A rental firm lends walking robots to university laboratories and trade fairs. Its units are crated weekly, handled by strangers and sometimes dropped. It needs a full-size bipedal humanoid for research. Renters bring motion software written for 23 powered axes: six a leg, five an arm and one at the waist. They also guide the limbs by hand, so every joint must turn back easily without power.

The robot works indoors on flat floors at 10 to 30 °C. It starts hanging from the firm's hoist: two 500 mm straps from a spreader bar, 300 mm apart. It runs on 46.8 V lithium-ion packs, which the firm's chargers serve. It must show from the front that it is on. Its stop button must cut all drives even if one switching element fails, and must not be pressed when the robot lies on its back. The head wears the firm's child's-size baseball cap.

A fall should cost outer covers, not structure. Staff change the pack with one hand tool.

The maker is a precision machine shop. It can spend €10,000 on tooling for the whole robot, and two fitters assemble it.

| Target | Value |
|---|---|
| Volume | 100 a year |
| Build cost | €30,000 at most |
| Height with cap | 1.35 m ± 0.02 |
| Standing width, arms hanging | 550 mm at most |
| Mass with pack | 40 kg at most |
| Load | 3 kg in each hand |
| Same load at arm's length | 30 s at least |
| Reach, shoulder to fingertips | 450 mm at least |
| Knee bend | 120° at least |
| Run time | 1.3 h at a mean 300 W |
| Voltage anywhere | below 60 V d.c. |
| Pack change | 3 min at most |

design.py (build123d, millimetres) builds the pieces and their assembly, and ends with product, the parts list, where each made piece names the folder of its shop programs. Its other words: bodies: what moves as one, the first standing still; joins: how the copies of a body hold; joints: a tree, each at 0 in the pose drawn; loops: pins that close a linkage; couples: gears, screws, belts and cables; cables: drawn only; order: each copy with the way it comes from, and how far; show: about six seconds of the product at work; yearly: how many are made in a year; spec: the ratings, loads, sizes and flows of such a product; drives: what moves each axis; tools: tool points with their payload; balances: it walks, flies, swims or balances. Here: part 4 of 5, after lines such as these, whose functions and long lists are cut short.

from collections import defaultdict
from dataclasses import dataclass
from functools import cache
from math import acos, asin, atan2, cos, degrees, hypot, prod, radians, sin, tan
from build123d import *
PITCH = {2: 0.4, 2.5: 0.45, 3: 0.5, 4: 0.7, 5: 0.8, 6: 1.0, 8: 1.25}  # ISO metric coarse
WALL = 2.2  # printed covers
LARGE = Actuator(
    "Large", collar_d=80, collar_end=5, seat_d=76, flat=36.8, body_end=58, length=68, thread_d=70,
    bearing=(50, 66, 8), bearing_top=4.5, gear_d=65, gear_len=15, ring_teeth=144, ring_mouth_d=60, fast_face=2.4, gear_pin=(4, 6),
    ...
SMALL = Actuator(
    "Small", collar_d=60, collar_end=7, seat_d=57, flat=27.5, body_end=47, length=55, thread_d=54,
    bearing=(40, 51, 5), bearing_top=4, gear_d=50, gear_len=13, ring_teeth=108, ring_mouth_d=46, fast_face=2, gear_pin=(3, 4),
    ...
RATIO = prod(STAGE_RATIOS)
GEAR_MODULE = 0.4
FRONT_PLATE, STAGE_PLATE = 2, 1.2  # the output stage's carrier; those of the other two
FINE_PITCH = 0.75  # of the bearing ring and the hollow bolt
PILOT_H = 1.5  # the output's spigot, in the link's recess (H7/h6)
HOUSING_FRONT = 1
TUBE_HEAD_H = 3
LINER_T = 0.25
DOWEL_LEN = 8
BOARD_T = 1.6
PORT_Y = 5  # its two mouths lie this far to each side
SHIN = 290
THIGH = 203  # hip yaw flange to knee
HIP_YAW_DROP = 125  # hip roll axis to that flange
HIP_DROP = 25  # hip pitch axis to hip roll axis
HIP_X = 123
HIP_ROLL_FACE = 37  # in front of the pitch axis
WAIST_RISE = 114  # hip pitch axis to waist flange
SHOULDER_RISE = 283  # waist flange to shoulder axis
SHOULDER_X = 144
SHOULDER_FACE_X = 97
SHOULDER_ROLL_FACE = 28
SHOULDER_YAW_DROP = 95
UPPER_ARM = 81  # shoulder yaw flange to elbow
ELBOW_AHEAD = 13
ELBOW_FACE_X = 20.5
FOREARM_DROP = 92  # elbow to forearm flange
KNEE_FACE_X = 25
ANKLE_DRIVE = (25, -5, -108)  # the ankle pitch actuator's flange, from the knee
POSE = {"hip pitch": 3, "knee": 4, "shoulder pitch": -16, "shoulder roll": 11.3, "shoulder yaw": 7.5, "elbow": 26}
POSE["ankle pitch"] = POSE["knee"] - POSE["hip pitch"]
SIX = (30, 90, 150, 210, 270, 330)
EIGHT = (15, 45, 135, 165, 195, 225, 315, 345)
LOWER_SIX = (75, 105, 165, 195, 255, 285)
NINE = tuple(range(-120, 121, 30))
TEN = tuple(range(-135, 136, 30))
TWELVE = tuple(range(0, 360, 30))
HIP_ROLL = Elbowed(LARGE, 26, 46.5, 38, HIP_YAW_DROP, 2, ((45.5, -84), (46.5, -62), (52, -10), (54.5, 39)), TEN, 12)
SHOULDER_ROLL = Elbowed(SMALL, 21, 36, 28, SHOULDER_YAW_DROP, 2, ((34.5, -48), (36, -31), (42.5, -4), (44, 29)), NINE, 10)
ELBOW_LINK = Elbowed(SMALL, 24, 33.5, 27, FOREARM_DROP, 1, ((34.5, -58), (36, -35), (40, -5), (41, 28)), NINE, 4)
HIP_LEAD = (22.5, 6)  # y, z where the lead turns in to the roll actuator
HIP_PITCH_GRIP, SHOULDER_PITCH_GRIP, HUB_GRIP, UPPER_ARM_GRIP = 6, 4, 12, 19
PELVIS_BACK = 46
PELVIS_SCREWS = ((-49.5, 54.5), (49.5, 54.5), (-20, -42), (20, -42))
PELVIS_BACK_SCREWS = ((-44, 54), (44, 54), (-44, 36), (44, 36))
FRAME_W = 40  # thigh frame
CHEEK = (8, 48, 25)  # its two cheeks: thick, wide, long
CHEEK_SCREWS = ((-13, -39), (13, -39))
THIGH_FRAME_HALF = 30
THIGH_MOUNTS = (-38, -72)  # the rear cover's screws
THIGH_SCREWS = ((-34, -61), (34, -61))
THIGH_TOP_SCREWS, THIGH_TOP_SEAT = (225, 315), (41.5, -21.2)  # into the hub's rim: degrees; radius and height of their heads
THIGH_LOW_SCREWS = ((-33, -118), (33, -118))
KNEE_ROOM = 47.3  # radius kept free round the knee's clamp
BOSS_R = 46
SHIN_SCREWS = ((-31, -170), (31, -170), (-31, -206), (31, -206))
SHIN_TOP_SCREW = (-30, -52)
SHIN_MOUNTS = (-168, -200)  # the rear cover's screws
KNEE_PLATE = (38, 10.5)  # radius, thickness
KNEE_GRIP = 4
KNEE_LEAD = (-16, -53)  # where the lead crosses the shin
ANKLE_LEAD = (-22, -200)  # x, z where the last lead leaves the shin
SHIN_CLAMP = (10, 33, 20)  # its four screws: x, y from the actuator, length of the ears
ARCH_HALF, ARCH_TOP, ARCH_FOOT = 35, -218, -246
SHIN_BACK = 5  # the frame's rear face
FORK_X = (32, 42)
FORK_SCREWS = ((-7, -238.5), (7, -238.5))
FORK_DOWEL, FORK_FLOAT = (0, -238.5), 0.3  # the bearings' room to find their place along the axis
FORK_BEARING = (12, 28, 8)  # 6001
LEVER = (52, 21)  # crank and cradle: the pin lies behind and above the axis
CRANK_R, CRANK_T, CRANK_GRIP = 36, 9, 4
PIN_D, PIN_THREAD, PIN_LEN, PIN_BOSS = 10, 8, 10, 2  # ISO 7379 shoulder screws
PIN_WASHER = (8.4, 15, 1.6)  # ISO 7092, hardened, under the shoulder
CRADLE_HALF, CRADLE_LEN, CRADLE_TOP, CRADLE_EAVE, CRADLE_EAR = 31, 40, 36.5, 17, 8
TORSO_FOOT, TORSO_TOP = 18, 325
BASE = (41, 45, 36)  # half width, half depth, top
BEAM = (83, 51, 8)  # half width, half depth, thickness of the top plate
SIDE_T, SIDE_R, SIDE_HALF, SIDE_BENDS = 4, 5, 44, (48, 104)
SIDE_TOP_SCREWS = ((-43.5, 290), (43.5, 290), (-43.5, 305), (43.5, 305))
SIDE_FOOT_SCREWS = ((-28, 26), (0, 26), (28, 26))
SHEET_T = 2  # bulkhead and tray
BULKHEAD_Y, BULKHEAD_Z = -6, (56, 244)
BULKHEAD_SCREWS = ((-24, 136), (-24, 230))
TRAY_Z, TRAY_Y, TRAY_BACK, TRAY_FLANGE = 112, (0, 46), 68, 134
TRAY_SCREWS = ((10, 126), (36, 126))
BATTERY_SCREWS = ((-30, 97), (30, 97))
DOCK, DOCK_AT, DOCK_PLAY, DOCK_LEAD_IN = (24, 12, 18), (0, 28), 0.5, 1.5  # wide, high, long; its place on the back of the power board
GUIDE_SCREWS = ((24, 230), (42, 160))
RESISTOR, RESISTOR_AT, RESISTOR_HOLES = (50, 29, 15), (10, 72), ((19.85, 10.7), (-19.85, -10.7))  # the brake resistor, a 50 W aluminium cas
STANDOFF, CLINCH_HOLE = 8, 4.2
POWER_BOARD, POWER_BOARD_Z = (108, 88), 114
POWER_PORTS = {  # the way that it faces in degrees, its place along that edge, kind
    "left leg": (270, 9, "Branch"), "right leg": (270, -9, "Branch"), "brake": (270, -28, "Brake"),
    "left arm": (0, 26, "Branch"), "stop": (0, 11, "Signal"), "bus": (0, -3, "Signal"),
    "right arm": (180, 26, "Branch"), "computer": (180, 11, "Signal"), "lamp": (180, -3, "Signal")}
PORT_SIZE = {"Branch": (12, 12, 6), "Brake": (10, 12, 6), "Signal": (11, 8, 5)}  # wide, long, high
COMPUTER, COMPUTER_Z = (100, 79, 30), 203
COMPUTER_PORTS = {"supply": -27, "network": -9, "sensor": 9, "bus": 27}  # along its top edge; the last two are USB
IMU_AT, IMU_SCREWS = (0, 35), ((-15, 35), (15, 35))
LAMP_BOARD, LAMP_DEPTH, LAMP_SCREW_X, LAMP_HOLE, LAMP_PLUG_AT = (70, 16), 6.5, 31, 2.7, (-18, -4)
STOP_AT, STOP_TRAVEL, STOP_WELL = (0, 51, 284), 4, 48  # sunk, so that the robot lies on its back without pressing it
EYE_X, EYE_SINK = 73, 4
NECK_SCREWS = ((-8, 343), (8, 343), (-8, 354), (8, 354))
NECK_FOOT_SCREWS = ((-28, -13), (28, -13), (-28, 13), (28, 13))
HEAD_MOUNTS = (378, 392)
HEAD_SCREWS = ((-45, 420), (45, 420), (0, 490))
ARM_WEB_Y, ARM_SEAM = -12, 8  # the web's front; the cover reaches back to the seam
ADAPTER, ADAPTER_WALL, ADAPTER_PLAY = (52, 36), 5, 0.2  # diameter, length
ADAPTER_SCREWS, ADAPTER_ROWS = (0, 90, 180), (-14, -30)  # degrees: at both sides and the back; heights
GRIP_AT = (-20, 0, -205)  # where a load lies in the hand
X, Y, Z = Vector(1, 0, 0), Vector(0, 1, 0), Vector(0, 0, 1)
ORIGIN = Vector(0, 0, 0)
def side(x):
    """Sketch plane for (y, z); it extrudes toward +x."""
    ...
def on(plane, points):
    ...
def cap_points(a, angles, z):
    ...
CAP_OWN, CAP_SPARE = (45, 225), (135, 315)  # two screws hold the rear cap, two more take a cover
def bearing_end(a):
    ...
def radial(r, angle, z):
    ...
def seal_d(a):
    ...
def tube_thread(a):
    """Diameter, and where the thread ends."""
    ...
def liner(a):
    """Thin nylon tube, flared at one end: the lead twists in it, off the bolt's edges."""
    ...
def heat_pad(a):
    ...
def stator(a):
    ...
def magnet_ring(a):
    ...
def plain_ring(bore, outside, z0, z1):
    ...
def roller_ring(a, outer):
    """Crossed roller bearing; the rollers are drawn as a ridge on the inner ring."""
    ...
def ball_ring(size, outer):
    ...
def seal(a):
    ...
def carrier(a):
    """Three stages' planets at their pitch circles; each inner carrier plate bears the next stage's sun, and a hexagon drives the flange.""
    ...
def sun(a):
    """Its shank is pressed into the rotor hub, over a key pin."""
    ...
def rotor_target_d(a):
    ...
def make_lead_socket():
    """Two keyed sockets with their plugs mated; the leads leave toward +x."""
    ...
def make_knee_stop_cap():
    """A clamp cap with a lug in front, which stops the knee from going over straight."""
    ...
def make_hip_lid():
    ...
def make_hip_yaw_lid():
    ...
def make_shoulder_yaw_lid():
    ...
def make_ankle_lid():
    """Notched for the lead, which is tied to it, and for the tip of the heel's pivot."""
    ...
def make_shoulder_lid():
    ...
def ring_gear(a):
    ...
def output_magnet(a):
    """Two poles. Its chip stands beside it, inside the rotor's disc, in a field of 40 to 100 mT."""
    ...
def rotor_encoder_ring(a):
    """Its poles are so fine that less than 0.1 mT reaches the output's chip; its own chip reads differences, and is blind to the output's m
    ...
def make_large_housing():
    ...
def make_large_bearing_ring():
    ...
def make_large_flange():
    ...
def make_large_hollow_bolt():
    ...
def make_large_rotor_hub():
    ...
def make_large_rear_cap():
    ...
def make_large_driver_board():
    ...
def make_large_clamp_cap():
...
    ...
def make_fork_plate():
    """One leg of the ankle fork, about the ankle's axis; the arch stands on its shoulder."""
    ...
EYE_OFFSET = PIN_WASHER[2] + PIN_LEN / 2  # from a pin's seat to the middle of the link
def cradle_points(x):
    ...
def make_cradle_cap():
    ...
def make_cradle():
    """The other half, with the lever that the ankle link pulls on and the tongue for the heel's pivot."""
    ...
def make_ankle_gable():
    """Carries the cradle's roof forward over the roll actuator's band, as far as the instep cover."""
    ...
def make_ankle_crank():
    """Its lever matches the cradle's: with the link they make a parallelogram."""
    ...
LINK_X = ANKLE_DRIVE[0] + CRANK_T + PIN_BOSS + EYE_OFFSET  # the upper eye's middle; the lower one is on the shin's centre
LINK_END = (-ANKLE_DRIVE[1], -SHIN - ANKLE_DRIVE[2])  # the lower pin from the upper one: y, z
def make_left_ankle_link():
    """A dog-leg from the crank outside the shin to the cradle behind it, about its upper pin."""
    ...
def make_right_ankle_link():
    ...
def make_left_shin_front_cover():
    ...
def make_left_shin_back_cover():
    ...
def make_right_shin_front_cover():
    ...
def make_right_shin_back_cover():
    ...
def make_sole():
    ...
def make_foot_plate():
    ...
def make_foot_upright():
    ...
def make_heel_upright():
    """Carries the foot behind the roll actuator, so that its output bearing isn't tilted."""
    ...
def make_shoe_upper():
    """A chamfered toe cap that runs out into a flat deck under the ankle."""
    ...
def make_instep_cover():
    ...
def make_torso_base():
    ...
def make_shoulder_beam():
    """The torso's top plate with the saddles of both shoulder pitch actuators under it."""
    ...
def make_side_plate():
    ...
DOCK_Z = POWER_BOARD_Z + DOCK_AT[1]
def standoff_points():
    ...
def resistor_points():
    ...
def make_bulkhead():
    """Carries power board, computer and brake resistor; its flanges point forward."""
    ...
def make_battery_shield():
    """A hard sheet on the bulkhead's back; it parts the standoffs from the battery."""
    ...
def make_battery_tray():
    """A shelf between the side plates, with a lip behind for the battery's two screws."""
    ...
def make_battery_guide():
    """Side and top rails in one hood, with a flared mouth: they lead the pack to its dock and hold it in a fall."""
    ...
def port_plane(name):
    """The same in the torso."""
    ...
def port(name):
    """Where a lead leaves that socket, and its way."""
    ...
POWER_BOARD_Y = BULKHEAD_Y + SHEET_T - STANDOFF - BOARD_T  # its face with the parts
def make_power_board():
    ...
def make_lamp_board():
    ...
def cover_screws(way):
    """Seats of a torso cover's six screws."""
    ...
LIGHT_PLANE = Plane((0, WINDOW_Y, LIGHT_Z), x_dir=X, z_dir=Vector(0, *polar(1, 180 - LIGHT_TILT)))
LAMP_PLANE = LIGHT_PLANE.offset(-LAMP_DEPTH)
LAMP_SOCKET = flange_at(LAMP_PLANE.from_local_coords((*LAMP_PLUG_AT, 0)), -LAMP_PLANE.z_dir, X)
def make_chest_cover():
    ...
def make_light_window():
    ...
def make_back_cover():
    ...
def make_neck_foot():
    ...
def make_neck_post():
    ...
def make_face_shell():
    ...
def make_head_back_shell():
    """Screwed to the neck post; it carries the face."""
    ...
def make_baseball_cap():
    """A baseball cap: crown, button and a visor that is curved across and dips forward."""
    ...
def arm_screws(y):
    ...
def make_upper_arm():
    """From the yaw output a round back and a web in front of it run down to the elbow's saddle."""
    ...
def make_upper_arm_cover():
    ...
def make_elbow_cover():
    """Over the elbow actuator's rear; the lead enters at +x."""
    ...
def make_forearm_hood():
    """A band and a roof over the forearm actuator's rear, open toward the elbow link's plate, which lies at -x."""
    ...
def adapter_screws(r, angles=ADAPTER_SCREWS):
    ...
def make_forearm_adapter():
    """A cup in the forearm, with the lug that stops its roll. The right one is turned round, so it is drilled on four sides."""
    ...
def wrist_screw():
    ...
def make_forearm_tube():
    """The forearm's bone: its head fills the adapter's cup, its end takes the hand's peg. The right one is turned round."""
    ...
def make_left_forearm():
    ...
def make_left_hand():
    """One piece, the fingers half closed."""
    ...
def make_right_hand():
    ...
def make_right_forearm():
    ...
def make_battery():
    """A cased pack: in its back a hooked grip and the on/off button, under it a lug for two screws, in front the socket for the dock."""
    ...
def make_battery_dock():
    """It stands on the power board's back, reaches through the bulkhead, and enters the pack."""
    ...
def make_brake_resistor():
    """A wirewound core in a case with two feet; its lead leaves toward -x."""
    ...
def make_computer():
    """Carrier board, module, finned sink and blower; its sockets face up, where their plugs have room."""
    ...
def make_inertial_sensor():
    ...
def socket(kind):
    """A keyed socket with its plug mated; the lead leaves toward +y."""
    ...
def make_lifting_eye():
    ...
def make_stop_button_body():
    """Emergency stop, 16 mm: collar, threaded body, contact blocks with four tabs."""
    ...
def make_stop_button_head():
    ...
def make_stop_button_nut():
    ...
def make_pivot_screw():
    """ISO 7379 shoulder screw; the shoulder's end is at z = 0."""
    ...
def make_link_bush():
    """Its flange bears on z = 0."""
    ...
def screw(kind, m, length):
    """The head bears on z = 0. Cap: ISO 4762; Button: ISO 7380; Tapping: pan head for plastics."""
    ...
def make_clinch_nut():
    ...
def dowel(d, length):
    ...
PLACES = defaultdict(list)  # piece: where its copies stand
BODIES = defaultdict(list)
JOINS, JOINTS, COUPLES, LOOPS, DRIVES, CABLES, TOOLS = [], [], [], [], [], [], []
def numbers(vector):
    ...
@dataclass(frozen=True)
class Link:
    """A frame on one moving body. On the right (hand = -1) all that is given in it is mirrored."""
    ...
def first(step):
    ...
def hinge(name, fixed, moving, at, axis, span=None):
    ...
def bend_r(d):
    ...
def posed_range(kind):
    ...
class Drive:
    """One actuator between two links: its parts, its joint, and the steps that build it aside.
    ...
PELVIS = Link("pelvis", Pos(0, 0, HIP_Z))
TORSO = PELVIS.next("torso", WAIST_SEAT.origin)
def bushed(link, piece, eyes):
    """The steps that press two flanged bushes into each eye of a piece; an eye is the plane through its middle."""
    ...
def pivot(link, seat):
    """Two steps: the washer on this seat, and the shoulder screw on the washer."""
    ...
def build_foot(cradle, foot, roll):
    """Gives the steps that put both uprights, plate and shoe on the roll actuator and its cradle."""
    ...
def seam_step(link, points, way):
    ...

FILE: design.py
def build_leg(hand, pelvis_frame):
    pelvis = Link(PELVIS.body, PELVIS.frame, hand)
    named = pelvis.side_name
    hip = pelvis.next(named("hip"), (HIP_X, 0, 0), -X, POSE["hip pitch"]).next(named("hip"), (0, 0, -HIP_DROP))
    yoke = hip.next(named("hip yoke"), (0, HIP_ROLL.back - HIP_ROLL_FACE, 0))
    thigh = yoke.next(named("thigh"), (0, 0, -HIP_YAW_DROP))
    shin = thigh.next(named("shin"), (0, 0, -THIGH), X, POSE["knee"])
    crank = shin.next(named("ankle crank"), ANKLE_DRIVE, -X, POSE["ankle pitch"])
    cradle = shin.next(named("ankle cradle"), (0, 0, -SHIN), -X, POSE["ankle pitch"])
    rod = crank.next(named("ankle link"), (LINK_X - ANKLE_DRIVE[0], *LEVER), X, POSE["ankle pitch"])
    foot = cradle.next(named("foot"))
    pitch = Drive("hip pitch", LARGE, pelvis, HIP_SEATS[0], Z, hip, HIP_PITCH_OUT, -X)
    roll = Drive("hip roll", LARGE, hip, HIP_ROLL_SEAT, -X, yoke, plate_out(HIP_ROLL), -Y)
    yaw = Drive("hip yaw", LARGE, yoke, saddle_seat(HIP_ROLL), -Y, thigh, HANGING_OUT, Z)
    knee = Drive("knee", LARGE, thigh, KNEE_SEAT, Z, shin, KNEE_OUT, X)
    ankle = Drive("ankle pitch", SMALL, shin, ANKLE_DRIVE_SEAT, Z, crank, CRANK_OUT, -X)
    tilt = Drive("ankle roll", SMALL, cradle, flange_at(ANKLE_ROLL_SEAT.origin, -Y, hand * X), -X, foot, FOOT_OUT, -Y)

    seated = pitch.clamp(pelvis_frame)
    bracket, hung = pitch.bolt_on("Hip pitch bracket", LOWER_SIX, HIP_PITCH_GRIP, hip.turned(Z))
    hung += roll.clamp(bracket, 2) + roll.cover("Hip lid")
    steps = roll.group["steps"]  # the leg is built aside on its roll actuator, and laid in whole
    bracket, more = roll.bolt_on("Hip roll bracket", TEN, HIP_ROLL.grip)
    hub_, bolted = yaw.bolt_on("Thigh hub", EIGHT, HUB_GRIP)
    yaw.group["steps"] += yaw.cover("Hip yaw lid") + bolted + yaw.collar(hub_, X)  # a collar goes on before its stop cap
    steps += more + yaw.clamp(bracket, 2, front_cap="Large stop cap")
    frame = thigh.put("Thigh frame")
    steps += [thigh.step(frame, -Z, 30)] + [thigh.screws(5, 16, [(i * (FRAME_W / 2 + CHEEK[0]), y, z) for y, z in CHEEK_SCREWS], i * X) for i in (1, -1)]
    steps += knee.clamp(frame, plane=KNEE_CLAMP, front_cap="Knee stop cap") + knee.cover("Knee boss")

    plate, more = knee.bolt_on(shin.handed("knee plate"), TEN, KNEE_GRIP)
    frame = shin.put("Shin frame")
    JOINS.extend([[plate, ankle.housing, "clamp"], [frame, ankle.housing, "clamp"]])
    steps += more + ankle.lay_in() + [shin.step(frame, -Z, 40), shin.screws(4, 30, shin_clamp_points(ANKLE_DRIVE[2] - SHIN_CLAMP[2]), -Z)]

    tilt.group["steps"] += tilt.cover("Ankle lid")
    whole = Link(cradle.body, cradle.frame)  # the cradle is the same on both legs
    halves = whole.put("Cradle"), whole.put("Cradle cap")
    JOINS.extend([[half, tilt.housing, "clamp"] for half in halves])
    JOINS.append([gable := whole.put("Ankle gable"), tilt.housing, "glue"])
    pressed, forks = [], []
    for i, half in ((-1, halves[0]), (1, halves[1])):
        leg = Link(shin.body, shin.frame * Pos(0, 0, -SHIN) * Rot(0, 0, 90 - 90 * i))
        fork, outer = leg.put("Fork plate"), leg.put_at("Ankle bearing outer ring", side(FORK_X[0]))
        inner = Link(cradle.body, leg.frame).put_at("Ankle bearing inner ring", side(FORK_X[0]))
        pin = leg.put_at("Large dowel", Plane((ARCH_HALF - 5, FORK_DOWEL[0], FORK_DOWEL[1] + SHIN), z_dir=X))
        JOINS.extend([[outer, fork, "glue"], [inner, half, "press"], [pin, frame, "press"]])
        pressed.append([{"put": [half]}, leg.step((inner, outer), X, 10)])  # by its inner ring, on to the bare half, with an anvil in the saddle
        forks += [leg.step(pin, X, 10), leg.step(fork, X, 15), leg.screws(4, 10, [(FORK_X[1] - 3, y, z + SHIN) for y, z in FORK_SCREWS], X, "Button")]
    steps += [{"group": named("cradle"), "steps": [
        *pressed[0], *tilt.lay_in(), {"group": named("cradle cap"), "steps": pressed[1]}, whole.step("@" + named("cradle cap"), X, 35),
        whole.screws(3, 12, cradle_points(CRADLE_EAR - 2), X), whole.step(gable, -Y, 12)]},
        shin.step("@" + named("cradle"), -Z, 60), *forks]
    hinge(named("ankle"), shin.body, cradle.body, cradle.point(ORIGIN), cradle.way(-X) * hand, posed_range("ankle pitch"))

    steps += [shin.fit(shin.handed("shin back cover"), Y, 50), shin.screws(3, 8, [(0, SHIN_BACK + 3, z) for z in SHIN_MOUNTS], Y)]
    steps += [shin.fit(shin.handed("shin front cover"), -Y, 60), seam_step(shin, (*SHIN_SCREWS, SHIN_TOP_SCREW), -Y)] + ankle.cover("Shin boss")
    steps += ankle.bolt_on("Ankle crank", TWELVE, CRANK_GRIP, Link("", Location(), hand).plane(CRANK_OUT).location)[1]
    link = rod.put(rod.handed("ankle link"))
    washers, pins = zip(pivot(crank, flange_at((CRANK_T + PIN_BOSS, *LEVER), X, Z)), pivot(whole, flange_at((-EYE_OFFSET, *LEVER), X, Z)))
    steps += [
        {"group": named("link"), "steps": bushed(rod, link, [Plane(p, z_dir=X) for p in (ORIGIN, (-LINK_X, *LINK_END))])},
        *washers, rod.step("@" + named("link"), Y, 60), *pins]
    hinge(named("ankle link"), crank.body, rod.body, rod.point(ORIGIN), rod.way(X) * hand)
    LOOPS.append({"between": [rod.body, cradle.body], "at": numbers(cradle.point((0, *LEVER))), "axis": numbers(rod.way(X) * hand)})
    steps += build_foot(cradle, foot, tilt)
    steps += [
        thigh.fit("Thigh back cover", Y, 50), thigh.screws(3, 8, [(0, THIGH_FRAME_HALF + 3, z) for z in THIGH_MOUNTS], Y),
        thigh.fit("Thigh front cover", -Y, 60), seam_step(thigh, THIGH_SCREWS, -Y), seam_step(thigh, THIGH_LOW_SCREWS, Y)]
    steps += [thigh.screws(3, 10, [seat.origin], seat.z_dir) for seat in (radial(THIGH_TOP_SEAT[0], t, THIGH_TOP_SEAT[1]) for t in THIGH_TOP_SCREWS)]
    return seated, hung, (pitch, roll, yaw, knee, ankle, tilt)


def build_arm(hand, beam):
    torso = Link(TORSO.body, TORSO.frame, hand)
    named = torso.side_name
    shoulder = torso.next(named("shoulder"), (SHOULDER_X, 0, SHOULDER_RISE), -X, POSE["shoulder pitch"])
    yoke = shoulder.next(named("shoulder yoke"), (0, SHOULDER_ROLL.back - SHOULDER_ROLL_FACE, 0), -Y, POSE["shoulder roll"])
    upper = yoke.next(named("upper arm"), (0, 0, -SHOULDER_YAW_DROP), -Z, POSE["shoulder yaw"])
    bent = upper.next(named("elbow"), (ELBOW_FACE_X - ELBOW_LINK.back, -ELBOW_AHEAD, -UPPER_ARM), -X, POSE["elbow"])
    elbow = bent.next(bent.body, ORIGIN, Z, 90)  # the link's plate, drawn in front, stands outside
    fore = bent.next(named("forearm"), (0, 0, -FOREARM_DROP))
    pitch = Drive("shoulder pitch", SMALL, torso, SHOULDER_SEATS[0], -Y, shoulder, SHOULDER_PITCH_OUT, -X)
    roll = Drive("shoulder roll", SMALL, shoulder, SHOULDER_ROLL_SEAT, -X, yoke, plate_out(SHOULDER_ROLL), -Y)
    yaw = Drive("shoulder yaw", SMALL, yoke, saddle_seat(SHOULDER_ROLL), -Y, upper, HANGING_OUT, -Z)
    flex = Drive("elbow", SMALL, upper, ELBOW_SEAT, Z, elbow, plate_out(ELBOW_LINK), Y)
    turn = Drive("forearm roll", SMALL, elbow, saddle_seat(ELBOW_LINK), -Y, fore, FOREARM_OUT, -Z)

    seated = pitch.clamp(beam, front_cap="Small stop cap")
    bracket, more = pitch.bolt_on("Shoulder pitch bracket", SIX, SHOULDER_PITCH_GRIP, shoulder.turned(Y))
    pitch.group["steps"] += more + pitch.collar(bracket, Y)
    hung = roll.clamp(bracket, 2) + roll.cover("Shoulder lid")
    bracket, more = roll.bolt_on("Shoulder roll bracket", NINE, SHOULDER_ROLL.grip)
    yaw.group["steps"] += yaw.cover("Shoulder yaw lid")
    hung += more + yaw.clamp(bracket, 2, front_cap="Small stop cap")
    steps = yaw.group["steps"]  # the arm is built aside on its yaw actuator, and laid in whole
    arm, more = yaw.bolt_on("Upper arm", SIX, UPPER_ARM_GRIP)
    steps += more + yaw.collar(arm, X) + flex.clamp(arm, plane=ELBOW_CLAMP) + flex.cover("Elbow cover")
    steps += [upper.fit("Upper arm cover", -Y, 45), upper.screws(2.9, 13, arm_screws(ARM_SEAM + 4), Y, "Tapping")]
    link, more = flex.bolt_on("Elbow link", NINE, ELBOW_LINK.grip)
    band = Link(elbow.body, turn.rear.frame * Rot(0, 0, 180))
    turn.group["steps"] += [band.fit("Forearm hood", -Z, 30), band.screws(2, 14, cap_points(SMALL, CAP_SPARE, -SMALL.length - 1.6), -Z)]
    steps += more + turn.clamp(link, front_cap="Small stop cap") + turn.bolt_on("Forearm adapter", SIX, CRANK_GRIP, fore.turned(Z))[1]
    steps += [fore.fit("Forearm tube", -Z, 40, fore.turned(Z)), fore.fit(fore.handed("forearm"), -Z, 125)]
    for t in ADAPTER_SCREWS:
        seats = adapter_screws(ADAPTER[0] / 2 + 2.5, [t])
        steps.append(fore.screws(3, 12, [seat.origin for seat in seats], seats[0].z_dir, "Button"))
    steps += [fore.fit(fore.handed("hand"), -Z, 20), fore.screws(2.9, 19, [wrist_screw()], Y, "Tapping")]
    TOOLS.append({"on": first(steps[-2]), "at": numbers(fore.point(GRIP_AT)), "payload_kg": 3})
    return seated, hung, (pitch, roll, yaw, flex, turn)


def pressed_in(link, piece, sheet, planes):
    """Clinch nuts or standoffs, pressed into a sheet along their own axes."""
    steps = []
    for plane in planes:
        name = link.put_at(piece, plane)
        JOINS.append([name, sheet, "press"])
        steps.append(link.step(name, plane.z_dir if piece == "Clinch nut" else -plane.z_dir, 10))
    return steps


def build_torso(waist):
    """The frame with its electrics; gives the steps and the shoulder beam."""
    t, inner = TORSO, BEAM[0] - SHEET_T
    base, bolted = waist.bolt_on("Torso base", EIGHT, HUB_GRIP)
    waist.group["steps"] += bolted + waist.collar(base, X)
    steps = [t.fit("Inertial sensor", Z, 15), t.screws(3, 8, [(x, y, BASE[2] + 2) for x, y in IMU_SCREWS], Z)]
    bulkhead, tray, beam = t.put("Bulkhead"), t.put("Battery tray"), t.put("Shoulder beam")
    board = t.put_at("Power board", flange_at((0, POWER_BOARD_Y + BOARD_T, POWER_BOARD_Z), -Y, X))
    ports = [t.put_at(f"{kind} socket", port_plane(name)) for name, (_, _, kind) in POWER_PORTS.items()]
    dock, rear = t.put_at("Battery dock", flange_at((DOCK_AT[0], POWER_BOARD_Y + BOARD_T, DOCK_Z), Y, X)), BULKHEAD_Y + SHEET_T
    JOINS.extend([[plug, board, "solder"] for plug in (*ports, dock)])
    shield = t.put("Battery shield")
    JOINS.append([shield, bulkhead, "glue"])
    electrics = {"group": "bulkhead", "steps": [
        {"put": [bulkhead]},
        *pressed_in(t, "Clinch nut", bulkhead, [Plane((i * inner, y, z), z_dir=-i * X) for i in (1, -1) for y, z in BULKHEAD_SCREWS]),
        *pressed_in(t, "Standoff", bulkhead, [Plane((x, BULKHEAD_Y + SHEET_T, z), z_dir=-Y) for x, z in standoff_points()]),
        *pressed_in(t, "Clinch nut", bulkhead, [Plane((x, BULKHEAD_Y, z), z_dir=-Y) for x, z in resistor_points()]),
        t.step(shield, Y, 15),
        t.step(t.put_at("Brake resistor", flange_at((RESISTOR_AT[0], rear, RESISTOR_AT[1]), Y, X)), Y, 20), t.screws(3, 6, [(x, rear + 2, z) for x, z in resistor_points()], Y),
        {"group": "power board", "steps": [{"put": [board]}, t.step(ports, -Y, 10), t.step(dock, Y, 10)]}, t.step("@power board", -Y, 30),
        t.step(t.put_at("Computer", flange_at((0, POWER_BOARD_Y + BOARD_T, COMPUTER_Z), -Y, X)), -Y, 30),
        t.screws(3, 6, [(x, POWER_BOARD_Y, z) for x, z in standoff_points()], -Y)]}
    shelf = {"group": "tray", "steps": [
        {"put": [tray]},
        *pressed_in(t, "Clinch nut", tray, [Plane((i * inner, y, z), z_dir=-i * X) for i in (1, -1) for y, z in TRAY_SCREWS]),
        *pressed_in(t, "Clinch nut", tray, [Plane((x, TRAY_BACK - SHEET_T, z), z_dir=-Y) for x, z in BATTERY_SCREWS])]}
    sides = [Link(t.body, t.frame, i) for i in (1, -1)]
    for link in sides:
        steps += [link.fit("Side plate", X, 30, link.turned(Z)), link.screws(4, 10, [(BASE[0] + SIDE_T, y, z) for y, z in SIDE_FOOT_SCREWS], X, "Button")]
    for group, way, points in ((electrics, -Y, BULKHEAD_SCREWS), (shelf, Y, TRAY_SCREWS)):
        steps += [group, t.step("@" + group["group"], way, 80)] + [link.screws(3, 8, [(BEAM[0] + SIDE_T, y, z) for y, z in points], X, "Button") for link in sides]
    steps += [t.fit("Battery guide", Z, 220)] + [link.screws(2.9, 13, [(BEAM[0] + SIDE_T, y, z) for y, z in GUIDE_SCREWS], X, "Tapping") for link in sides]
    return steps, beam


def close_torso():
    """Covers, battery, lifting eyes, neck and head."""
    t, stop = TORSO, Link(TORSO.body, TORSO.plane(flange_at(STOP_AT, Y, X)).location)
    chest, window = t.put("Chest cover"), t.put_at("Light window", LIGHT_PLANE)
    body, head = stop.put("Stop button body"), Link("stop button", stop.frame).put("Stop button head", Pos(0, 0, STOP_TRAVEL))
    lamps, plug = t.put_at("Lamp board", LAMP_PLANE), t.put_at("Signal socket", LAMP_SOCKET)
    JOINS.extend([[window, chest, "glue"], [plug, lamps, "solder"]])
    JOINTS.append({"name": "stop button", "type": "slide", "on": t.body, "moves": "stop button", "at": numbers(stop.point(ORIGIN)), "axis": numbers(-Y), "range": [0, STOP_TRAVEL], "holds_by": [head, body]})
    steps = [
        {"group": "chest", "steps": [
            {"put": [chest]}, t.step(window, LIGHT_PLANE.z_dir, 10),
            {"group": "lamp", "steps": [{"put": [lamps]}, t.step(plug, LAMP_SOCKET.z_dir, 10)]}, t.step("@lamp", -LIGHT_PLANE.z_dir, 20),
            t.screws(2.2, 6.5, on(LAMP_PLANE, [(i * LAMP_SCREW_X, 0, 0) for i in (-1, 1)]), -LIGHT_PLANE.z_dir, "Tapping")]},
        {"group": "back", "steps": [{"put": [t.put("Back cover")]}, stop.step((body, head), Z, 40), stop.fit("Stop button nut", -Z, 35)]}]
    for group, way in (("@chest", -1), ("@back", 1)):
        seats = cover_screws(way)
        steps += [t.step(group, way * Y, 90), t.screws(4, 10, seats[:4], way * Y, "Button"), t.screws(4, 12, seats[4:], way * Y, "Button")]
    steps += [
        t.fit("Battery", Y, 110), t.screws(3, 10, [(x, TRAY_BACK + 4, z) for x, z in BATTERY_SCREWS], Y),
        t.step([t.put("Lifting eye", Pos(i * EYE_X, 0, TORSO_TOP - EYE_SINK)) for i in (1, -1)], Z, 15),
        t.fit("Neck foot", Z, 10), t.screws(4, 12, [(x, y, TORSO_TOP + 4.5) for x, y in NECK_FOOT_SCREWS], Z),
        t.fit("Neck post", -Y, 20), t.screws(3, 16, [(x, -8, z) for x, z in NECK_SCREWS], -Y),
        t.fit("Head back shell", Y, 40), t.screws(4, 12, [(0, 4, z) for z in HEAD_MOUNTS], Y),
        t.fit("Face shell", -Y, 40), seam_step(t, HEAD_SCREWS, Y), t.fit("Baseball cap", Z, 100)]
    JOINS.extend([[first(steps[-1]), shell, "rests"] for shell in ("Face shell-1", "Head back shell-1")])  # its elastic band grips the head
    return steps

def build_robot():
    """Places every copy, and gives the order of assembly."""
    frame = PELVIS.put("Pelvis frame")
    waist = Drive("waist", LARGE, PELVIS, WAIST_SEAT, X, TORSO, TORSO_OUT, Z)
    legs = [build_leg(hand, frame) for hand in (1, -1)]
    order = [{"put": [frame]}, *waist.clamp(frame, front_cap="Large stop cap"), *legs[0][0], *legs[1][0]]
    order += [
        PELVIS.fit("Pelvis cover", -Y, 55), PELVIS.screws(3, 8, [(x, -4, z) for x, z in PELVIS_SCREWS], -Y),
        PELVIS.fit("Pelvis back cover", Y, 20), PELVIS.screws(3, 8, [(x, PELVIS_BACK + WALL, z) for x, z in PELVIS_BACK_SCREWS], Y, "Button"),
        *legs[0][1], *legs[1][1]]
    steps, beam = build_torso(waist)
    arms = [build_arm(hand, beam) for hand in (1, -1)]
    order += steps + [{"group": "shoulders", "steps": [{"put": [beam]}, *arms[0][0], *arms[1][0]]}, TORSO.step("@shoulders", Z, 80)]
    order += [Link(TORSO.body, TORSO.frame, i).screws(4, 10, [(BEAM[0] + SIDE_T, y, z) for y, z in SIDE_TOP_SCREWS], X, "Button") for i in (1, -1)]
    order += close_torso() + arms[0][1] + arms[1][1]
    return order, waist, [leg[2] for leg in legs], [arm[2] for arm in arms]


ORDER, WAIST, LEGS, ARMS = build_robot()


# ================================================================ leads
# A limb's lead is two fine-stranded PTFE cores and the bus pair. They lie loose, without a jacket, in each hollow bolt, where 160 degrees winds
# them to a lay of 3 degrees and shortens them by 0.1 mm. They are drawn as one round cable, without their ties and sleeves
# The cable holes in the metal frames are drawn with sharp edges; the shop rounds these to 0.5 mm after milling
# Its contacts snap into the plug's shell after it is threaded, and the hip pitch actuators are plugged before they are laid in; the order doesn't list the leads
SPLICE = 12  # above the left hip pitch axis: the waist's lead branches from that leg's
COMPUTER_LANE = -48  # y of the leads that pass in front of the computer


def lead(d, *stretches):
    CABLES.append({"d": d, "finish": "black rubber", "through": [p for stretch in stretches for p in stretch]})


def along(link, *points):
    """Points on one link, each with the way that the lead runs there."""
    return [link.through(p, way) for p, way in points]


def corner_lead(upper, lower, b):
    """Out of one actuator, down the groove of a corner bracket and into the next."""
    a, link = b.drive, Link(upper.moving.body, upper.output.frame)
    bend, depth, down = bend_r(a.lead_d), min(b.face - b.back - 2, 3.5 * a.lead_d) - a.lead_d / 2 - 0.4, b.drop + lower.lead_z()
    lead(a.lead_d, upper.lead_out(), along(
        link, ((0, 0, depth - bend), Z), ((-bend, 0, depth), -X), ((bend - down, 0, depth), -X), ((-down, 0, depth - bend), -Z)), lower.lead_in())


def side_step(link, start, end, d):
    """Two quarter turns that carry a lead running along x over to another line."""
    start, r = Vector(start), bend_r(d)
    end = Vector(start.X + 2 * r, *end)
    across = (end - start - 2 * r * X).normalized()
    return along(link, (start, X), (start + r * (X + across), across), (end - r * (X + across), across), (end, X))


def wire_leg(pitch, roll, yaw, knee, ankle, tilt):
    thick, thin, r = LARGE.lead_d, SMALL.lead_d, bend_r(SMALL.lead_d)
    hand, thigh, shin = pitch.fixed.hand, knee.fixed, ankle.fixed
    x = hand * (thick / 2 + 0.1)  # the two legs' leads pass the waist's hollow bolt side by side
    lead(thick, along(TORSO, port(pitch.fixed.side_name("leg")), ((x, 0, 8), -Z), ((x, 0, -10), -Z)), along(
        PELVIS, ((x, 0, WAIST_RISE - LARGE.body_end), -Z)), along(pitch.rear, ((SPLICE, PORT_Y, pitch.lead_z()), -X)), pitch.lead_in())
    lead(thick, pitch.lead_out(), side_step(roll.fixed, HIP_PITCH_OUT.origin - 4.3 * X, (1.7 - HIP_ROLL_FACE - roll.lead_z(), HIP_LEAD[1] - 1), thick), roll.lead_in())
    corner_lead(roll, yaw, HIP_ROLL)
    rear = KNEE_FACE_X + knee.lead_z()
    lead(thick, yaw.lead_out(), along(
        thigh, ((0, 0, 0), -Z), ((0, 0, -54), -Z), ((-12, 0, -88), (-1, 0, -2)), ((-21, 0, -122), (-1, 0, -4)), ((rear + 5, 0, KNEE_ROOM - THIGH), (-1, 0, -2.4)), ((rear, 0, 22 - THIGH), -Z)), knee.lead_in())
    floor, cross, rear = KNEE_FACE_X + KNEE_PLATE[1] - 5, Vector(0, *KNEE_LEAD), ANKLE_DRIVE[0] + ankle.lead_z()
    way, down = cross.normalized(), Vector(0, 0.55, -1).normalized()
    lead(thin, knee.lead_out(), along(
        shin, ((floor - r, 0, 0), X), (floor * X + r * way, way), (floor * X + cross - r * way, way), (cross + (floor - r) * X, -X),
        (cross + (rear + r) * X, -X), (cross + rear * X + r * down, down)), ankle.lead_in())
    z, (x, low) = ankle.lead_z(), ANKLE_LEAD
    lead(thin, along(
        ankle.rear, ((-SMALL.socket_r, -PORT_Y, z), X), ((0, -PORT_Y, z - r), -Z), ((-r, -PORT_Y, z - 2 * r), -X), ((-BOSS_R + 2, -2, z - 5), (-1, 0, 0.55))), along(
        shin, ((x, 1, low + 22), (0.1, 0.3, -1)), ((x, 13, low), (0, 0.8, -1))), along(
        tilt.fixed, ((-24, 48, 66), (0, 1, -0.8)), ((-26, 64, 26), -Z)), along(  # a loop of 135 mm, tied at both ends; the ankle's range takes 106
        tilt.rear, ((26, PORT_Y - 2, z - r), Z), ((26 - r, PORT_Y - 2, z), -X)), tilt.lead_in())


def wire_arm(pitch, roll, yaw, flex, turn):
    d, torso = SMALL.lead_d, pitch.fixed
    rear = SHOULDER_FACE_X + pitch.lead_z()
    lead(d, along(TORSO, port(torso.side_name("arm"))), along(
        torso, ((66, -18, 154), (0, -0.1, 1)), ((60, -42, 240), (0, -0.25, 1)), ((rear + 5, -47, SHOULDER_RISE - 17), (-0.35, 0.15, 1)), ((rear, -28, SHOULDER_RISE), Y)), pitch.lead_in())
    lead(d, pitch.lead_out(), side_step(roll.fixed, SHOULDER_PITCH_OUT.origin + 3 * X, (-SHOULDER_ROLL_FACE - roll.lead_z(), 0), d), roll.lead_in())
    corner_lead(roll, yaw, SHOULDER_ROLL)
    rear = ELBOW_FACE_X + flex.lead_z()
    lead(d, yaw.lead_out(), along(
        flex.fixed, ((0, 0, 0), -Z), ((0, 0, -22), -Z), ((-13, -2, -38), (-1, -0.25, -0.4)), ((rear + 4, -7, -49), (-1, -0.2, -1.1)), ((rear, -9, -62), -Z)), flex.lead_in())
    corner_lead(flex, turn, ELBOW_LINK)


def to_computer(name):
    """Up in front of the computer, and over into one of its sockets."""
    x, y, top = COMPUTER_PORTS[name], POWER_BOARD_Y - 6, COMPUTER_Z + COMPUTER[1] / 2
    r, turn = (y - COMPUTER_LANE) / 2, top + 20
    return along(TORSO, ((x, COMPUTER_LANE, 215), Z), ((x, COMPUTER_LANE, turn), Z), ((x, y - r, turn + r), Y), ((x, y, turn), -Z), ((x, y, top), -Z))


def from_side(name):
    """Out of a socket on a side edge of the power board, and round to the front."""
    mouth, way = port(name)
    return along(TORSO, (mouth, way), (mouth + 15 * way + Vector(0, -15, 2), (0, -1, 0.25)), (mouth + 4 * way + Vector(0, -30, 16), Vector(0, -0.1, 1) - way))


def wire_torso(waist, hip):
    t, r, z = TORSO, bend_r(LARGE.lead_d), waist.lead_z()
    lead(LARGE.lead_d, along(hip.rear, ((SPLICE, PORT_Y, hip.lead_z()), X)), along(
        waist.rear, ((r - LARGE.socket_r, -PORT_Y, z - r), Z), ((-LARGE.socket_r, -PORT_Y, z), -X)))
    mouth, r, y = port("brake")[0], 10.05, BULKHEAD_Y + SHEET_T + RESISTOR[2] / 2
    x, z = mouth.X, RESISTOR_AT[1]
    lead(3, along(t, (mouth, -Z), ((x, mouth.Y, z - 13), -Z), ((x, y - r, z - 13 - r), Y), ((x, y, z - 13), Z), ((RESISTOR_AT[0] - RESISTOR[0] / 2, y, z), X)))
    lead(4, from_side("computer"), to_computer("supply"))
    lead(3, from_side("bus"), to_computer("bus"))
    lead(3, along(t, ((0, IMU_AT[1] - 8, BASE[2] + 6), -Y), ((-27, -14, BASE[2] + 7), (-0.3, -1, 0)), ((-32, -34, 65), Z), ((-12, -44, 135), (0.35, -0.1, 1))), to_computer("sensor"))
    mouth = LAMP_SOCKET.from_local_coords((0, 0, PORT_SIZE["Signal"][2] / 2))
    lead(3, from_side("lamp"), along(t, ((-18, COMPUTER_LANE, 190), Z), ((-18, COMPUTER_LANE, 245), Z), (mouth, -LAMP_SOCKET.y_dir)))
    lead(3, from_side("stop"), along(
        t, ((38, COMPUTER_LANE, 200), Z), ((38, COMPUTER_LANE, 262), Z), ((28, -26, 290), (-0.7, 1, 0)), (Vector(STOP_AT) - 34 * Y, Y)))


wire_torso(WAIST, LEGS[0][0])
for limb in LEGS:
    wire_leg(*limb)
for limb in ARMS:
    wire_arm(*limb)


def copies(piece, shape):
    return [place * shape for place in PLACES[piece]]


if __name__ == "__main__":
    assembly = Compound(children=[
        *copies("Pelvis frame", make_pelvis_frame()),  # Pelvis frame
        *copies("Large housing", make_large_housing()),  # Large housing
        *copies("Large stator", stator(LARGE)),  # Large stator
        *copies("Large ring gear", ring_gear(LARGE)),  # Large ring gear
        *copies("Large output bearing outer ring", roller_ring(LARGE, True)),  # Large output bearing outer ring
        *copies("Large bearing ring", make_large_bearing_ring()),  # Large bearing ring
        *copies("Large seal", seal(LARGE)),  # Large seal
        *copies("Large flange", make_large_flange()),  # Large flange
        *copies("Large output bearing inner ring", roller_ring(LARGE, False)),  # Large output bearing inner ring
        *copies("Large planet carrier", carrier(LARGE)),  # Large planet carrier
        *copies("Large hollow bolt", make_large_hollow_bolt()),  # Large hollow bolt
        *copies("Large output magnet", output_magnet(LARGE)),  # Large output magnet
        *copies("Large dowel", dowel(LARGE.dowel, DOWEL_LEN)),  # Large dowel
        *copies("Large lead liner", liner(LARGE)),  # Large lead liner
        *copies("Large gear pin", dowel(*LARGE.gear_pin)),  # Large gear pin
        *copies("Large rotor hub", make_large_rotor_hub()),  # Large rotor hub
        *copies("Large magnet ring", magnet_ring(LARGE)),  # Large magnet ring
        *copies("Large sun gear", sun(LARGE)),  # Large sun gear
        *copies("Large rotor encoder ring", rotor_encoder_ring(LARGE)),  # Large rotor encoder ring
        *copies("Small dowel", dowel(SMALL.dowel, DOWEL_LEN)),  # Small dowel
        *copies("Large rotor bearing inner ring", ball_ring(LARGE.rotor_bearing, False)),  # Large rotor bearing inner ring
        *copies("Large rotor bearing outer ring", ball_ring(LARGE.rotor_bearing, True)),  # Large rotor bearing outer ring
        *copies("Large driver board", make_large_driver_board()),  # Large driver board
        *copies("Lead socket", make_lead_socket()),  # Lead socket
        *copies("Large rear cap", make_large_rear_cap()),  # Large rear cap
        *copies("Large heat pad", heat_pad(LARGE)),  # Large heat pad
        *copies("Small housing", make_small_housing()),  # Small housing
        *copies("Small stator", stator(SMALL)),  # Small stator
        *copies("Small ring gear", ring_gear(SMALL)),  # Small ring gear
        *copies("Small output bearing outer ring", roller_ring(SMALL, True)),  # Small output bearing outer ring
        *copies("Small bearing ring", make_small_bearing_ring()),  # Small bearing ring
        *copies("Small seal", seal(SMALL)),  # Small seal
        *copies("Small flange", make_small_flange()),  # Small flange
        *copies("Small output bearing inner ring", roller_ring(SMALL, False)),  # Small output bearing inner ring
        *copies("Small planet carrier", carrier(SMALL)),  # Small planet carrier
        *copies("Small hollow bolt", make_small_hollow_bolt()),  # Small hollow bolt
        *copies("Small output magnet", output_magnet(SMALL)),  # Small output magnet
        *copies("Small lead liner", liner(SMALL)),  # Small lead liner
        *copies("Small gear pin", dowel(*SMALL.gear_pin)),  # Small gear pin
        *copies("Small rotor hub", make_small_rotor_hub()),  # Small rotor hub
        *copies("Small magnet ring", magnet_ring(SMALL)),  # Small magnet ring
        *copies("Small sun gear", sun(SMALL)),  # Small sun gear
        *copies("Small rotor encoder ring", rotor_encoder_ring(SMALL)),  # Small rotor encoder ring
        *copies("Small rotor bearing inner ring", ball_ring(SMALL.rotor_bearing, False)),  # Small rotor bearing inner ring
        *copies("Small rotor bearing outer ring", ball_ring(SMALL.rotor_bearing, True)),  # Small rotor bearing outer ring
        *copies("Small driver board", make_small_driver_board()),  # Small driver board
        *copies("Small rear cap", make_small_rear_cap()),  # Small rear cap
        *copies("Small heat pad", heat_pad(SMALL)),  # Small heat pad
        *copies("Large clamp cap", make_large_clamp_cap()),  # Large clamp cap
        *copies("Large stop cap", make_large_stop_cap()),  # Large stop cap
        *copies("Hip pitch bracket", make_hip_pitch_bracket()),  # Hip pitch bracket
        *copies("Hip lid", make_hip_lid()),  # Hip lid
        *copies("Hip yaw lid", make_hip_yaw_lid()),  # Hip yaw lid
        *copies("Hip roll bracket", make_hip_roll_bracket()),  # Hip roll bracket
        *copies("Thigh hub", make_thigh_hub()),  # Thigh hub
        *copies("Large collar half", make_large_collar_half()),  # Large collar half
        *copies("Large stop collar half", make_large_stop_collar_half()),  # Large stop collar half
        *copies("Thigh frame", make_thigh_frame()),  # Thigh frame
        *copies("Knee stop cap", make_knee_stop_cap()),  # Knee stop cap
        *copies("Knee boss", make_knee_boss()),  # Knee boss
        *copies("Left knee plate", make_left_knee_plate()),  # Left knee plate
        *copies("Shin frame", make_shin_frame()),  # Shin frame
        *copies("Ankle lid", make_ankle_lid()),  # Ankle lid
        *copies("Cradle", make_cradle()),  # Cradle
        *copies("Cradle cap", make_cradle_cap()),  # Cradle cap
        *copies("Ankle gable", make_ankle_gable()),  # Ankle gable
        *copies("Fork plate", make_fork_plate()),  # Fork plate
        *copies("Ankle bearing outer ring", ball_ring(FORK_BEARING, True)),  # Ankle bearing outer ring
        *copies("Ankle bearing inner ring", ball_ring(FORK_BEARING, False)),  # Ankle bearing inner ring
        *copies("Left shin back cover", make_left_shin_back_cover()),  # Left shin back cover
        *copies("Left shin front cover", make_left_shin_front_cover()),  # Left shin front cover
        *copies("Shin boss", make_shin_boss()),  # Shin boss
        *copies("Ankle crank", make_ankle_crank()),  # Ankle crank
        *copies("Left ankle link", make_left_ankle_link()),  # Left ankle link
        *copies("Link bush", make_link_bush()),  # Link bush
        *copies("Pivot screw", make_pivot_screw()),  # Pivot screw
        *copies("Pivot washer", plain_ring(*PIN_WASHER[:2], 0, PIN_WASHER[2])),  # Pivot washer
        *copies("Foot upright", make_foot_upright()),  # Foot upright
        *copies("Heel upright", make_heel_upright()),  # Heel upright
        *copies("Foot plate", make_foot_plate()),  # Foot plate
        *copies("Sole", make_sole()),  # Sole
        *copies("Instep cover", make_instep_cover()),  # Instep cover
        *copies("Shoe upper", make_shoe_upper()),  # Shoe upper
        *copies("Thigh back cover", make_thigh_back_cover()),  # Thigh back cover
        *copies("Thigh front cover", make_thigh_front_cover()),  # Thigh front cover
        *copies("Right knee plate", make_right_knee_plate()),  # Right knee plate
        *copies("Right shin back cover", make_right_shin_back_cover()),  # Right shin back cover
        *copies("Right shin front cover", make_right_shin_front_cover()),  # Right shin front cover
        *copies("Right ankle link", make_right_ankle_link()),  # Right ankle link
        *copies("Pelvis cover", make_pelvis_cover()),  # Pelvis cover
        *copies("Pelvis back cover", make_pelvis_back_cover()),  # Pelvis back cover
        *copies("Torso base", make_torso_base()),  # Torso base
        *copies("Inertial sensor", make_inertial_sensor()),  # Inertial sensor
        *copies("Bulkhead", make_bulkhead()),  # Bulkhead
        *copies("Battery shield", make_battery_shield()),  # Battery shield
        *copies("Battery tray", make_battery_tray()),  # Battery tray
        *copies("Battery guide", make_battery_guide()),  # Battery guide
        *copies("Brake resistor", make_brake_resistor()),  # Brake resistor
        *copies("Shoulder beam", make_shoulder_beam()),  # Shoulder beam
        *copies("Power board", make_power_board()),  # Power board
        *copies("Branch socket", socket("Branch")),  # Branch socket
        *copies("Brake socket", socket("Brake")),  # Brake socket
        *copies("Signal socket", socket("Signal")),  # Signal socket
        *copies("Clinch nut", make_clinch_nut()),  # Clinch nut
        *copies("Standoff", plain_ring(3, 4.2, 0, STANDOFF)),  # Standoff
        *copies("Computer", make_computer()),  # Computer
        *copies("Battery dock", make_battery_dock()),  # Battery dock
        *copies("Side plate", make_side_plate()),  # Side plate
        *copies("Small clamp cap", make_small_clamp_cap()),  # Small clamp cap
        *copies("Small stop cap", make_small_stop_cap()),  # Small stop cap
        *copies("Shoulder pitch bracket", make_shoulder_pitch_bracket()),  # Shoulder pitch bracket
        *copies("Small collar half", make_small_collar_half()),  # Small collar half
        *copies("Small stop collar half", make_small_stop_collar_half()),  # Small stop collar half
        *copies("Shoulder lid", make_shoulder_lid()),  # Shoulder lid
        *copies("Shoulder yaw lid", make_shoulder_yaw_lid()),  # Shoulder yaw lid
        *copies("Shoulder roll bracket", make_shoulder_roll_bracket()),  # Shoulder roll bracket
        *copies("Upper arm", make_upper_arm()),  # Upper arm
        *copies("Elbow cover", make_elbow_cover()),  # Elbow cover
        *copies("Upper arm cover", make_upper_arm_cover()),  # Upper arm cover
        *copies("Elbow link", make_elbow_link()),  # Elbow link
        *copies("Forearm hood", make_forearm_hood()),  # Forearm hood
        *copies("Forearm adapter", make_forearm_adapter()),  # Forearm adapter
        *copies("Forearm tube", make_forearm_tube()),  # Forearm tube
        *copies("Left forearm", make_left_forearm()),  # Left forearm
        *copies("Left hand", make_left_hand()),  # Left hand
        *copies("Right forearm", make_right_forearm()),  # Right forearm
        *copies("Right hand", make_right_hand()),  # Right hand
        *copies("Chest cover", make_chest_cover()),  # Chest cover
        *copies("Light window", make_light_window()),  # Light window
        *copies("Stop button body", make_stop_button_body()),  # Stop button body
        *copies("Stop button head", make_stop_button_head()),  # Stop button head
        *copies("Lamp board", make_lamp_board()),  # Lamp board
        *copies("Back cover", make_back_cover()),  # Back cover
        *copies("Stop button nut", make_stop_button_nut()),  # Stop button nut
        *copies("Battery", make_battery()),  # Battery
        *copies("Lifting eye", make_lifting_eye()),  # Lifting eye
        *copies("Neck foot", make_neck_foot()),  # Neck foot
        *copies("Neck post", make_neck_post()),  # Neck post
        *copies("Head back shell", make_head_back_shell()),  # Head back shell
        *copies("Face shell", make_face_shell()),  # Face shell
        *copies("Baseball cap", make_baseball_cap()),  # Baseball cap
        *copies("Button screw M3x8", screw("Button", 3, 8)),  # Button screw M3x8
        *copies("Button screw M3x12", screw("Button", 3, 12)),  # Button screw M3x12
        *copies("Button screw M4x10", screw("Button", 4, 10)),  # Button screw M4x10
        *copies("Button screw M4x12", screw("Button", 4, 12)),  # Button screw M4x12
        *copies("Cap screw M2x8", screw("Cap", 2, 8)),  # Cap screw M2x8
        *copies("Cap screw M2x14", screw("Cap", 2, 14)),  # Cap screw M2x14
        *copies("Cap screw M2.5x8", screw("Cap", 2.5, 8)),  # Cap screw M2.5x8
        *copies("Cap screw M2.5x10", screw("Cap", 2.5, 10)),  # Cap screw M2.5x10
        *copies("Cap screw M2.5x16", screw("Cap", 2.5, 16)),  # Cap screw M2.5x16
        *copies("Cap screw M3x6", screw("Cap", 3, 6)),  # Cap screw M3x6
        *copies("Cap screw M3x8", screw("Cap", 3, 8)),  # Cap screw M3x8
        *copies("Cap screw M3x10", screw("Cap", 3, 10)),  # Cap screw M3x10
        *copies("Cap screw M3x12", screw("Cap", 3, 12)),  # Cap screw M3x12
        *copies("Cap screw M3x16", screw("Cap", 3, 16)),  # Cap screw M3x16
        *copies("Cap screw M3x25", screw("Cap", 3, 25)),  # Cap screw M3x25
        *copies("Cap screw M4x12", screw("Cap", 4, 12)),  # Cap screw M4x12
        *copies("Cap screw M4x14", screw("Cap", 4, 14)),  # Cap screw M4x14
        *copies("Cap screw M4x20", screw("Cap", 4, 20)),  # Cap screw M4x20
        *copies("Cap screw M4x30", screw("Cap", 4, 30)),  # Cap screw M4x30
        *copies("Cap screw M5x16", screw("Cap", 5, 16)),  # Cap screw M5x16
        *copies("Tapping screw 2.2x6.5", screw("Tapping", 2.2, 6.5)),  # Tapping screw 2.2x6.5
        *copies("Tapping screw 2.2x9.5", screw("Tapping", 2.2, 9.5)),  # Tapping screw 2.2x9.5
        *copies("Tapping screw 2.9x13", screw("Tapping", 2.9, 13)),  # Tapping screw 2.9x13
        *copies("Tapping screw 2.9x19", screw("Tapping", 2.9, 19)),  # Tapping screw 2.9x19
    ])


def made(name, material, finish):
    return {name: {"folder": name.lower().replace(" ", "_"), "material": material, "finish": finish}}


def actuator_pieces(a, motor, grams):
    """grams: stator, magnet ring, ring gear, carrier, sun, the output bearing's outer and inner ring, the encoder disc and the output magnet."""
    size, (thread_d, thread_end) = a.name, tube_thread(a)
    # Motor, gear set, lip seal and encoder magnets are made by their trades to this actuator's sizes, and stand in no catalogue
    gears = f"three-stage planetary reducer set, {RATIO}:1, ring {a.gear_d} x {a.gear_len}, module {GEAR_MODULE}, hollow, {a.peak} N m peak"
    rollers = "crossed roller bearing {} {} x {} x {}".format("RA5008" if a is LARGE else "RAU4005", *a.bearing)
    balls = "BEARING 6801" if a is LARGE else "BEARING 688"
    fine = lambda male, d, z0, z1: {"male": male, "d": d, "pitch": FINE_PITCH, "from": [0, 0, z0], "to": [0, 0, z1]}
    pieces = {
        **made(f"{size} housing", "aluminium 6061-T6", "black anodised aluminium"),
        **made(f"{size} bearing ring", "aluminium 6061-T6", "black anodised aluminium"),
        **made(f"{size} flange", ALLOY, "black anodised aluminium"),
        **made(f"{size} hollow bolt", "free-cutting steel 11SMnPb30", "blackened steel"),
        **made(f"{size} rotor hub", "aluminium 6061-T6", "aluminium"),
        **made(f"{size} rear cap", "aluminium 6061-T6", "black anodised aluminium"),
        **made(f"{size} driver board", "FR4", "green"),
        **made(f"{size} clamp cap", ALLOY, BRIGHT),
        **made(f"{size} stop cap", ALLOY, BRIGHT),
        **made(f"{size} collar half", "aluminium 6061-T6", BRIGHT),
        **made(f"{size} stop collar half", "aluminium 6061-T6", BRIGHT),
        f"{size} heat pad": {"bought": "insulating gap pad, 1 mm, 6 W/m K, cut from sheet", "material": "silicone rubber", "finish": "grey rubber", "grams": 1},
        f"{size} stator": {"bought": motor, "material": "laminated silicon steel, copper", "finish": "copper", "grams": grams[0]},
        f"{size} magnet ring": {"bought": motor, "material": "steel ring with N45UH magnets", "finish": "nickel", "grams": grams[1]},
        f"{size} ring gear": {"bought": gears, "material": "hardened steel", "finish": "steel", "grams": grams[2]},
        f"{size} planet carrier": {"bought": gears, "material": "hardened steel", "finish": "steel", "grams": grams[3], "threads": [fine(False, thread_d, PILOT_H - TUBE_HEAD_H - 0.3, -bearing_end(a) - FRONT_PLATE)]},
        f"{size} sun gear": {"bought": gears, "material": "hardened steel", "finish": "steel", "grams": grams[4]},
        f"{size} output bearing outer ring": {"bought": rollers, "material": "bearing steel", "finish": "ground steel", "grams": grams[5]},
        f"{size} output bearing inner ring": {"bought": rollers, "material": "bearing steel", "finish": "ground steel", "grams": grams[6]},
        f"{size} rotor bearing outer ring": {"bought": balls},
        f"{size} rotor bearing inner ring": {"bought": balls},
        f"{size} seal": {"bought": f"grease lip seal {a.head_d} x {seal_d(a)}", "material": "rubber NBR", "finish": "black rubber", "grams": 1},
        f"{size} output magnet": {"bought": f"ring magnet, bore {a.rotor_bearing[0]}, magnetised across, neodymium N35SH", "material": "neodymium", "finish": "nickel", "grams": grams[8]},
        f"{size} rotor encoder ring": {"bought": "nonius encoder disc {} x {}, 32 and 31 pole pairs".format(*rotor_target_d(a)), "material": "bonded ferrite on a steel back", "finish": "dark grey plastic", "grams": grams[7]},
        f"{size} lead liner": {"bought": f"nylon tube {a.tube_bore} x {LINER_T}, cut and flared", "material": "PA6", "finish": "white plastic", "grams": 0.4},
        f"{size} gear pin": {"bought": "ISO2338 {}x{}".format(*a.gear_pin)},
        f"{size} dowel": {"bought": f"ISO2338 {a.dowel}x{DOWEL_LEN}"}}
    pieces[f"{size} housing"]["threads"] = [fine(False, a.thread_d, -HOUSING_FRONT, -a.bearing_top)]
    pieces[f"{size} bearing ring"]["threads"] = [fine(True, a.thread_d, -HOUSING_FRONT, -a.bearing_top)]
    pieces[f"{size} hollow bolt"]["threads"] = [fine(True, thread_d, PILOT_H - TUBE_HEAD_H - 1.5, thread_end)]
    return pieces


def standard_screws():
    """Cap screws are class 12.9 and button screws 10.9, zinc-flake coated; every metal thread in the robot is set with threadlocker.

    The clamps' screws are tightened to 2 N m (M4) and 1.2 N m (M3)."""
    norms = {"Cap": "ISO4762", "Button": "ISO7380", "Tapping": "TAPPING"}
    return {name: {"bought": f"{norms[kind]} {size}", "finish": "zinc steel"} for name in PLACES for kind, _, size in [name.partition(" screw ")] if size and kind in norms}


ALLOY, BRIGHT, GREY = "aluminium 7075-T6", "polished aluminium", "#c4c4c6 paint"
MADE = {
    (ALLOY, BRIGHT): (
        "Pelvis frame", "Hip pitch bracket", "Hip roll bracket", "Thigh hub", "Thigh frame", "Left knee plate", "Right knee plate", "Shin frame",
        "Knee stop cap", "Fork plate", "Cradle", "Cradle cap", "Foot upright", "Heel upright", "Foot plate", "Shoulder pitch bracket", "Shoulder roll bracket", "Upper arm", "Elbow link"),
    (ALLOY, "black anodised aluminium"): ("Ankle crank",),
    ("aluminium 6061-T6", "aluminium"): ("Torso base", "Shoulder beam", "Neck foot", "Neck post", "Forearm adapter", "Forearm tube"),
    ("aluminium 5052-H32", "aluminium"): ("Side plate", "Bulkhead", "Battery tray"),
    ("wear steel 450 HB", "blackened steel"): ("Left ankle link", "Right ankle link"),
    ("PA12", GREY): (
        "Pelvis cover", "Pelvis back cover", "Hip lid", "Thigh front cover", "Thigh back cover", "Knee boss", "Shin boss", "Left shin front cover",
        "Left shin back cover", "Right shin front cover", "Right shin back cover", "Instep cover", "Chest cover", "Back cover", "Face shell",
        "Head back shell", "Shoulder lid", "Ankle lid", "Upper arm cover", "Elbow cover", "Forearm hood", "Left forearm", "Right forearm",
        "Hip yaw lid", "Shoulder yaw lid", "Ankle gable"),
    ("PA12", "white plastic"): ("Battery guide",),
    ("PA12", "#38383a paint"): ("Left hand", "Right hand", "Shoe upper"),
    ("rubber NR", "#38383a rubber"): ("Sole",),
    ("acrylic", "#00f0ff plastic"): ("Light window",),
    ("FR4", "green"): ("Power board", "Lamp board", "Battery shield")}
STOP_BUTTON = "emergency stop switch, 16 mm bush, 30 mm mushroom, twist release, 2 NC contacts 60 V 3 A"
BOUGHT = {
    "Lead socket": {"bought": "twin keyed mixed-layout socket, 8 mm mated, each port 2 snap-in power contacts 60 V 30 A and 2 bus contacts, with plugs", "material": "PA6", "finish": "yellow plastic", "grams": 3},
    "Branch socket": {"bought": "XT30 (2+2) socket 60 V 30 A with plug", "material": "PA6", "finish": "yellow plastic", "grams": 3},
    "Brake socket": {"bought": "XT30 socket 60 V 30 A with plug", "material": "PA6", "finish": "yellow plastic", "grams": 2},
    "Brake resistor": {"bought": "wirewound resistor 4.7 ohm 50 W, 1000 J a pulse, aluminium case, with lead", "material": "aluminium", "finish": "aluminium", "grams": 32},
    "Signal socket": {"bought": "latching socket, 2 mm pitch, 5 A, coded, with plug", "material": "PA6", "finish": "white plastic", "grams": 1},
    "Battery": {"bought": "lithium-ion pack 13S2P 46.8 V 9 Ah, 60 A peak, with on/off button, soft-starting protection board, thermistor and floating contacts", "material": "PC-ABS", "finish": "dark grey plastic", "grams": 2500},
    "Battery dock": {"bought": "blind-mate battery plug, board mount, 60 V 60 A", "material": "PA6", "finish": "yellow plastic", "grams": 12},
    "Computer": {"bought": "embedded computer with neural accelerator, wireless network and fan, 12 V 30 W", "material": "FR4, aluminium", "finish": "black plastic", "grams": 190},
    "Inertial sensor": {"bought": "six-axis inertial sensor, USB, 5 V 0.3 W", "material": "aluminium", "finish": "red paint", "grams": 12},
    "Stop button body": {"bought": STOP_BUTTON, "material": "pa6", "finish": "yellow plastic", "grams": 10, "threads": [{"male": True, "d": 16, "pitch": 1, "from": [0, 0, -9.5], "to": [0, 0, -0.5]}]},
    "Stop button head": {"bought": STOP_BUTTON, "material": "pa6", "finish": "red plastic", "grams": 6},
    "Stop button nut": {"bought": STOP_BUTTON, "material": "pa6", "finish": "grey plastic", "grams": 1.5, "threads": [{"male": False, "d": 16, "pitch": 1, "from": [0, 0, -6], "to": [0, 0, -2]}]},
    "Lifting eye": {"bought": "eye bolt M6, small pattern, 75 kg", "material": "forged steel C15E", "finish": "zinc steel", "grams": 25, "threads": [{"male": True, "d": 6, "pitch": 1, "from": [0, 0, -9], "to": [0, 0, 0]}]},

    "Pivot screw": {"bought": "shoulder screw 10 x 10, M8, ISO 7379, 12.9", "material": "alloy steel 12.9", "finish": "zinc steel", "grams": 20, "threads": [{"male": True, "d": PIN_THREAD, "pitch": PITCH[PIN_THREAD], "from": [0, 0, -13], "to": [0, 0, -3]}]},
    "Pivot washer": {"bought": "washer 8.4 x 15 x 1.6, ISO 7092, 300 HV", "material": "hardened steel", "finish": "zinc steel", "grams": 1.5},
    "Link bush": {"bought": "PTFE-lined steel bush with flange 18, bore 10, oversize for a 12 H7 hole, 4.5 long", "material": "steel strip with bronze and PTFE lining", "finish": "tin-plated steel", "grams": 2.2},
    "Ankle bearing outer ring": {"bought": "BEARING 6001"},
    "Ankle bearing inner ring": {"bought": "BEARING 6001"},
    "Clinch nut": {"bought": "CLINCH M3"},
    "Standoff": {"bought": f"STANDOFF M3x{STANDOFF}"},
    "Baseball cap": {"bought": "baseball cap, child's size", "material": "fabric", "finish": "#1c1c1c paint", "grams": 70}}


def both(**angles):
    return {f"{hand} {joint.replace('_', ' ')}": angle for joint, angle in angles.items() for hand in ("left", "right")}


def stride(hand):
    """One step of the walk: this leg swings, the other arm goes forward."""
    this, other = ("left", "right")[::hand]
    return {"move": {
        f"{this} hip pitch": 45, f"{this} knee": 75, f"{this} ankle pitch": -15, f"{other} hip pitch": 0, f"{other} knee": 0, f"{other} ankle pitch": 0,
        f"{other} shoulder pitch": 45, f"{other} elbow": 45, f"{this} shoulder pitch": -15, f"{this} elbow": 0, "waist": -12 * hand}, "seconds": 0.8}


LEGS_DOWN = both(hip_pitch=0, knee=0, hip_roll=0, hip_yaw=0, ankle_pitch=0, ankle_roll=0)
product = {
    "name": "Research humanoid robot, 1.35 m, 23 axes",
    "yearly": 100,
    "balances": True,
    "pieces": {
        **actuator_pieces(LARGE, "frameless torque motor 64 x 23, bore 39, 48 V, 0.93 N m, 2.8 N m peak at 25 A, thermistor in the winding", (265, 69, 80, 165, 18, 45, 45, 16, 2.4)),
        **actuator_pieces(SMALL, "frameless torque motor 49 x 19, bore 29, 48 V, 0.44 N m, 1.4 N m peak at 22 A, thermistor in the winding", (130, 36, 47, 88, 11, 15, 16, 5, 1.2)),
        **{name: entry for (material, finish), names in MADE.items() for piece in names for name, entry in made(piece, material, finish).items()},
        **BOUGHT, **standard_screws()},
    "bodies": dict(BODIES),
    "joins": JOINS,
    "joints": JOINTS,
    "loops": LOOPS,
    "couples": COUPLES,
    "drives": DRIVES,
    "tools": TOOLS,
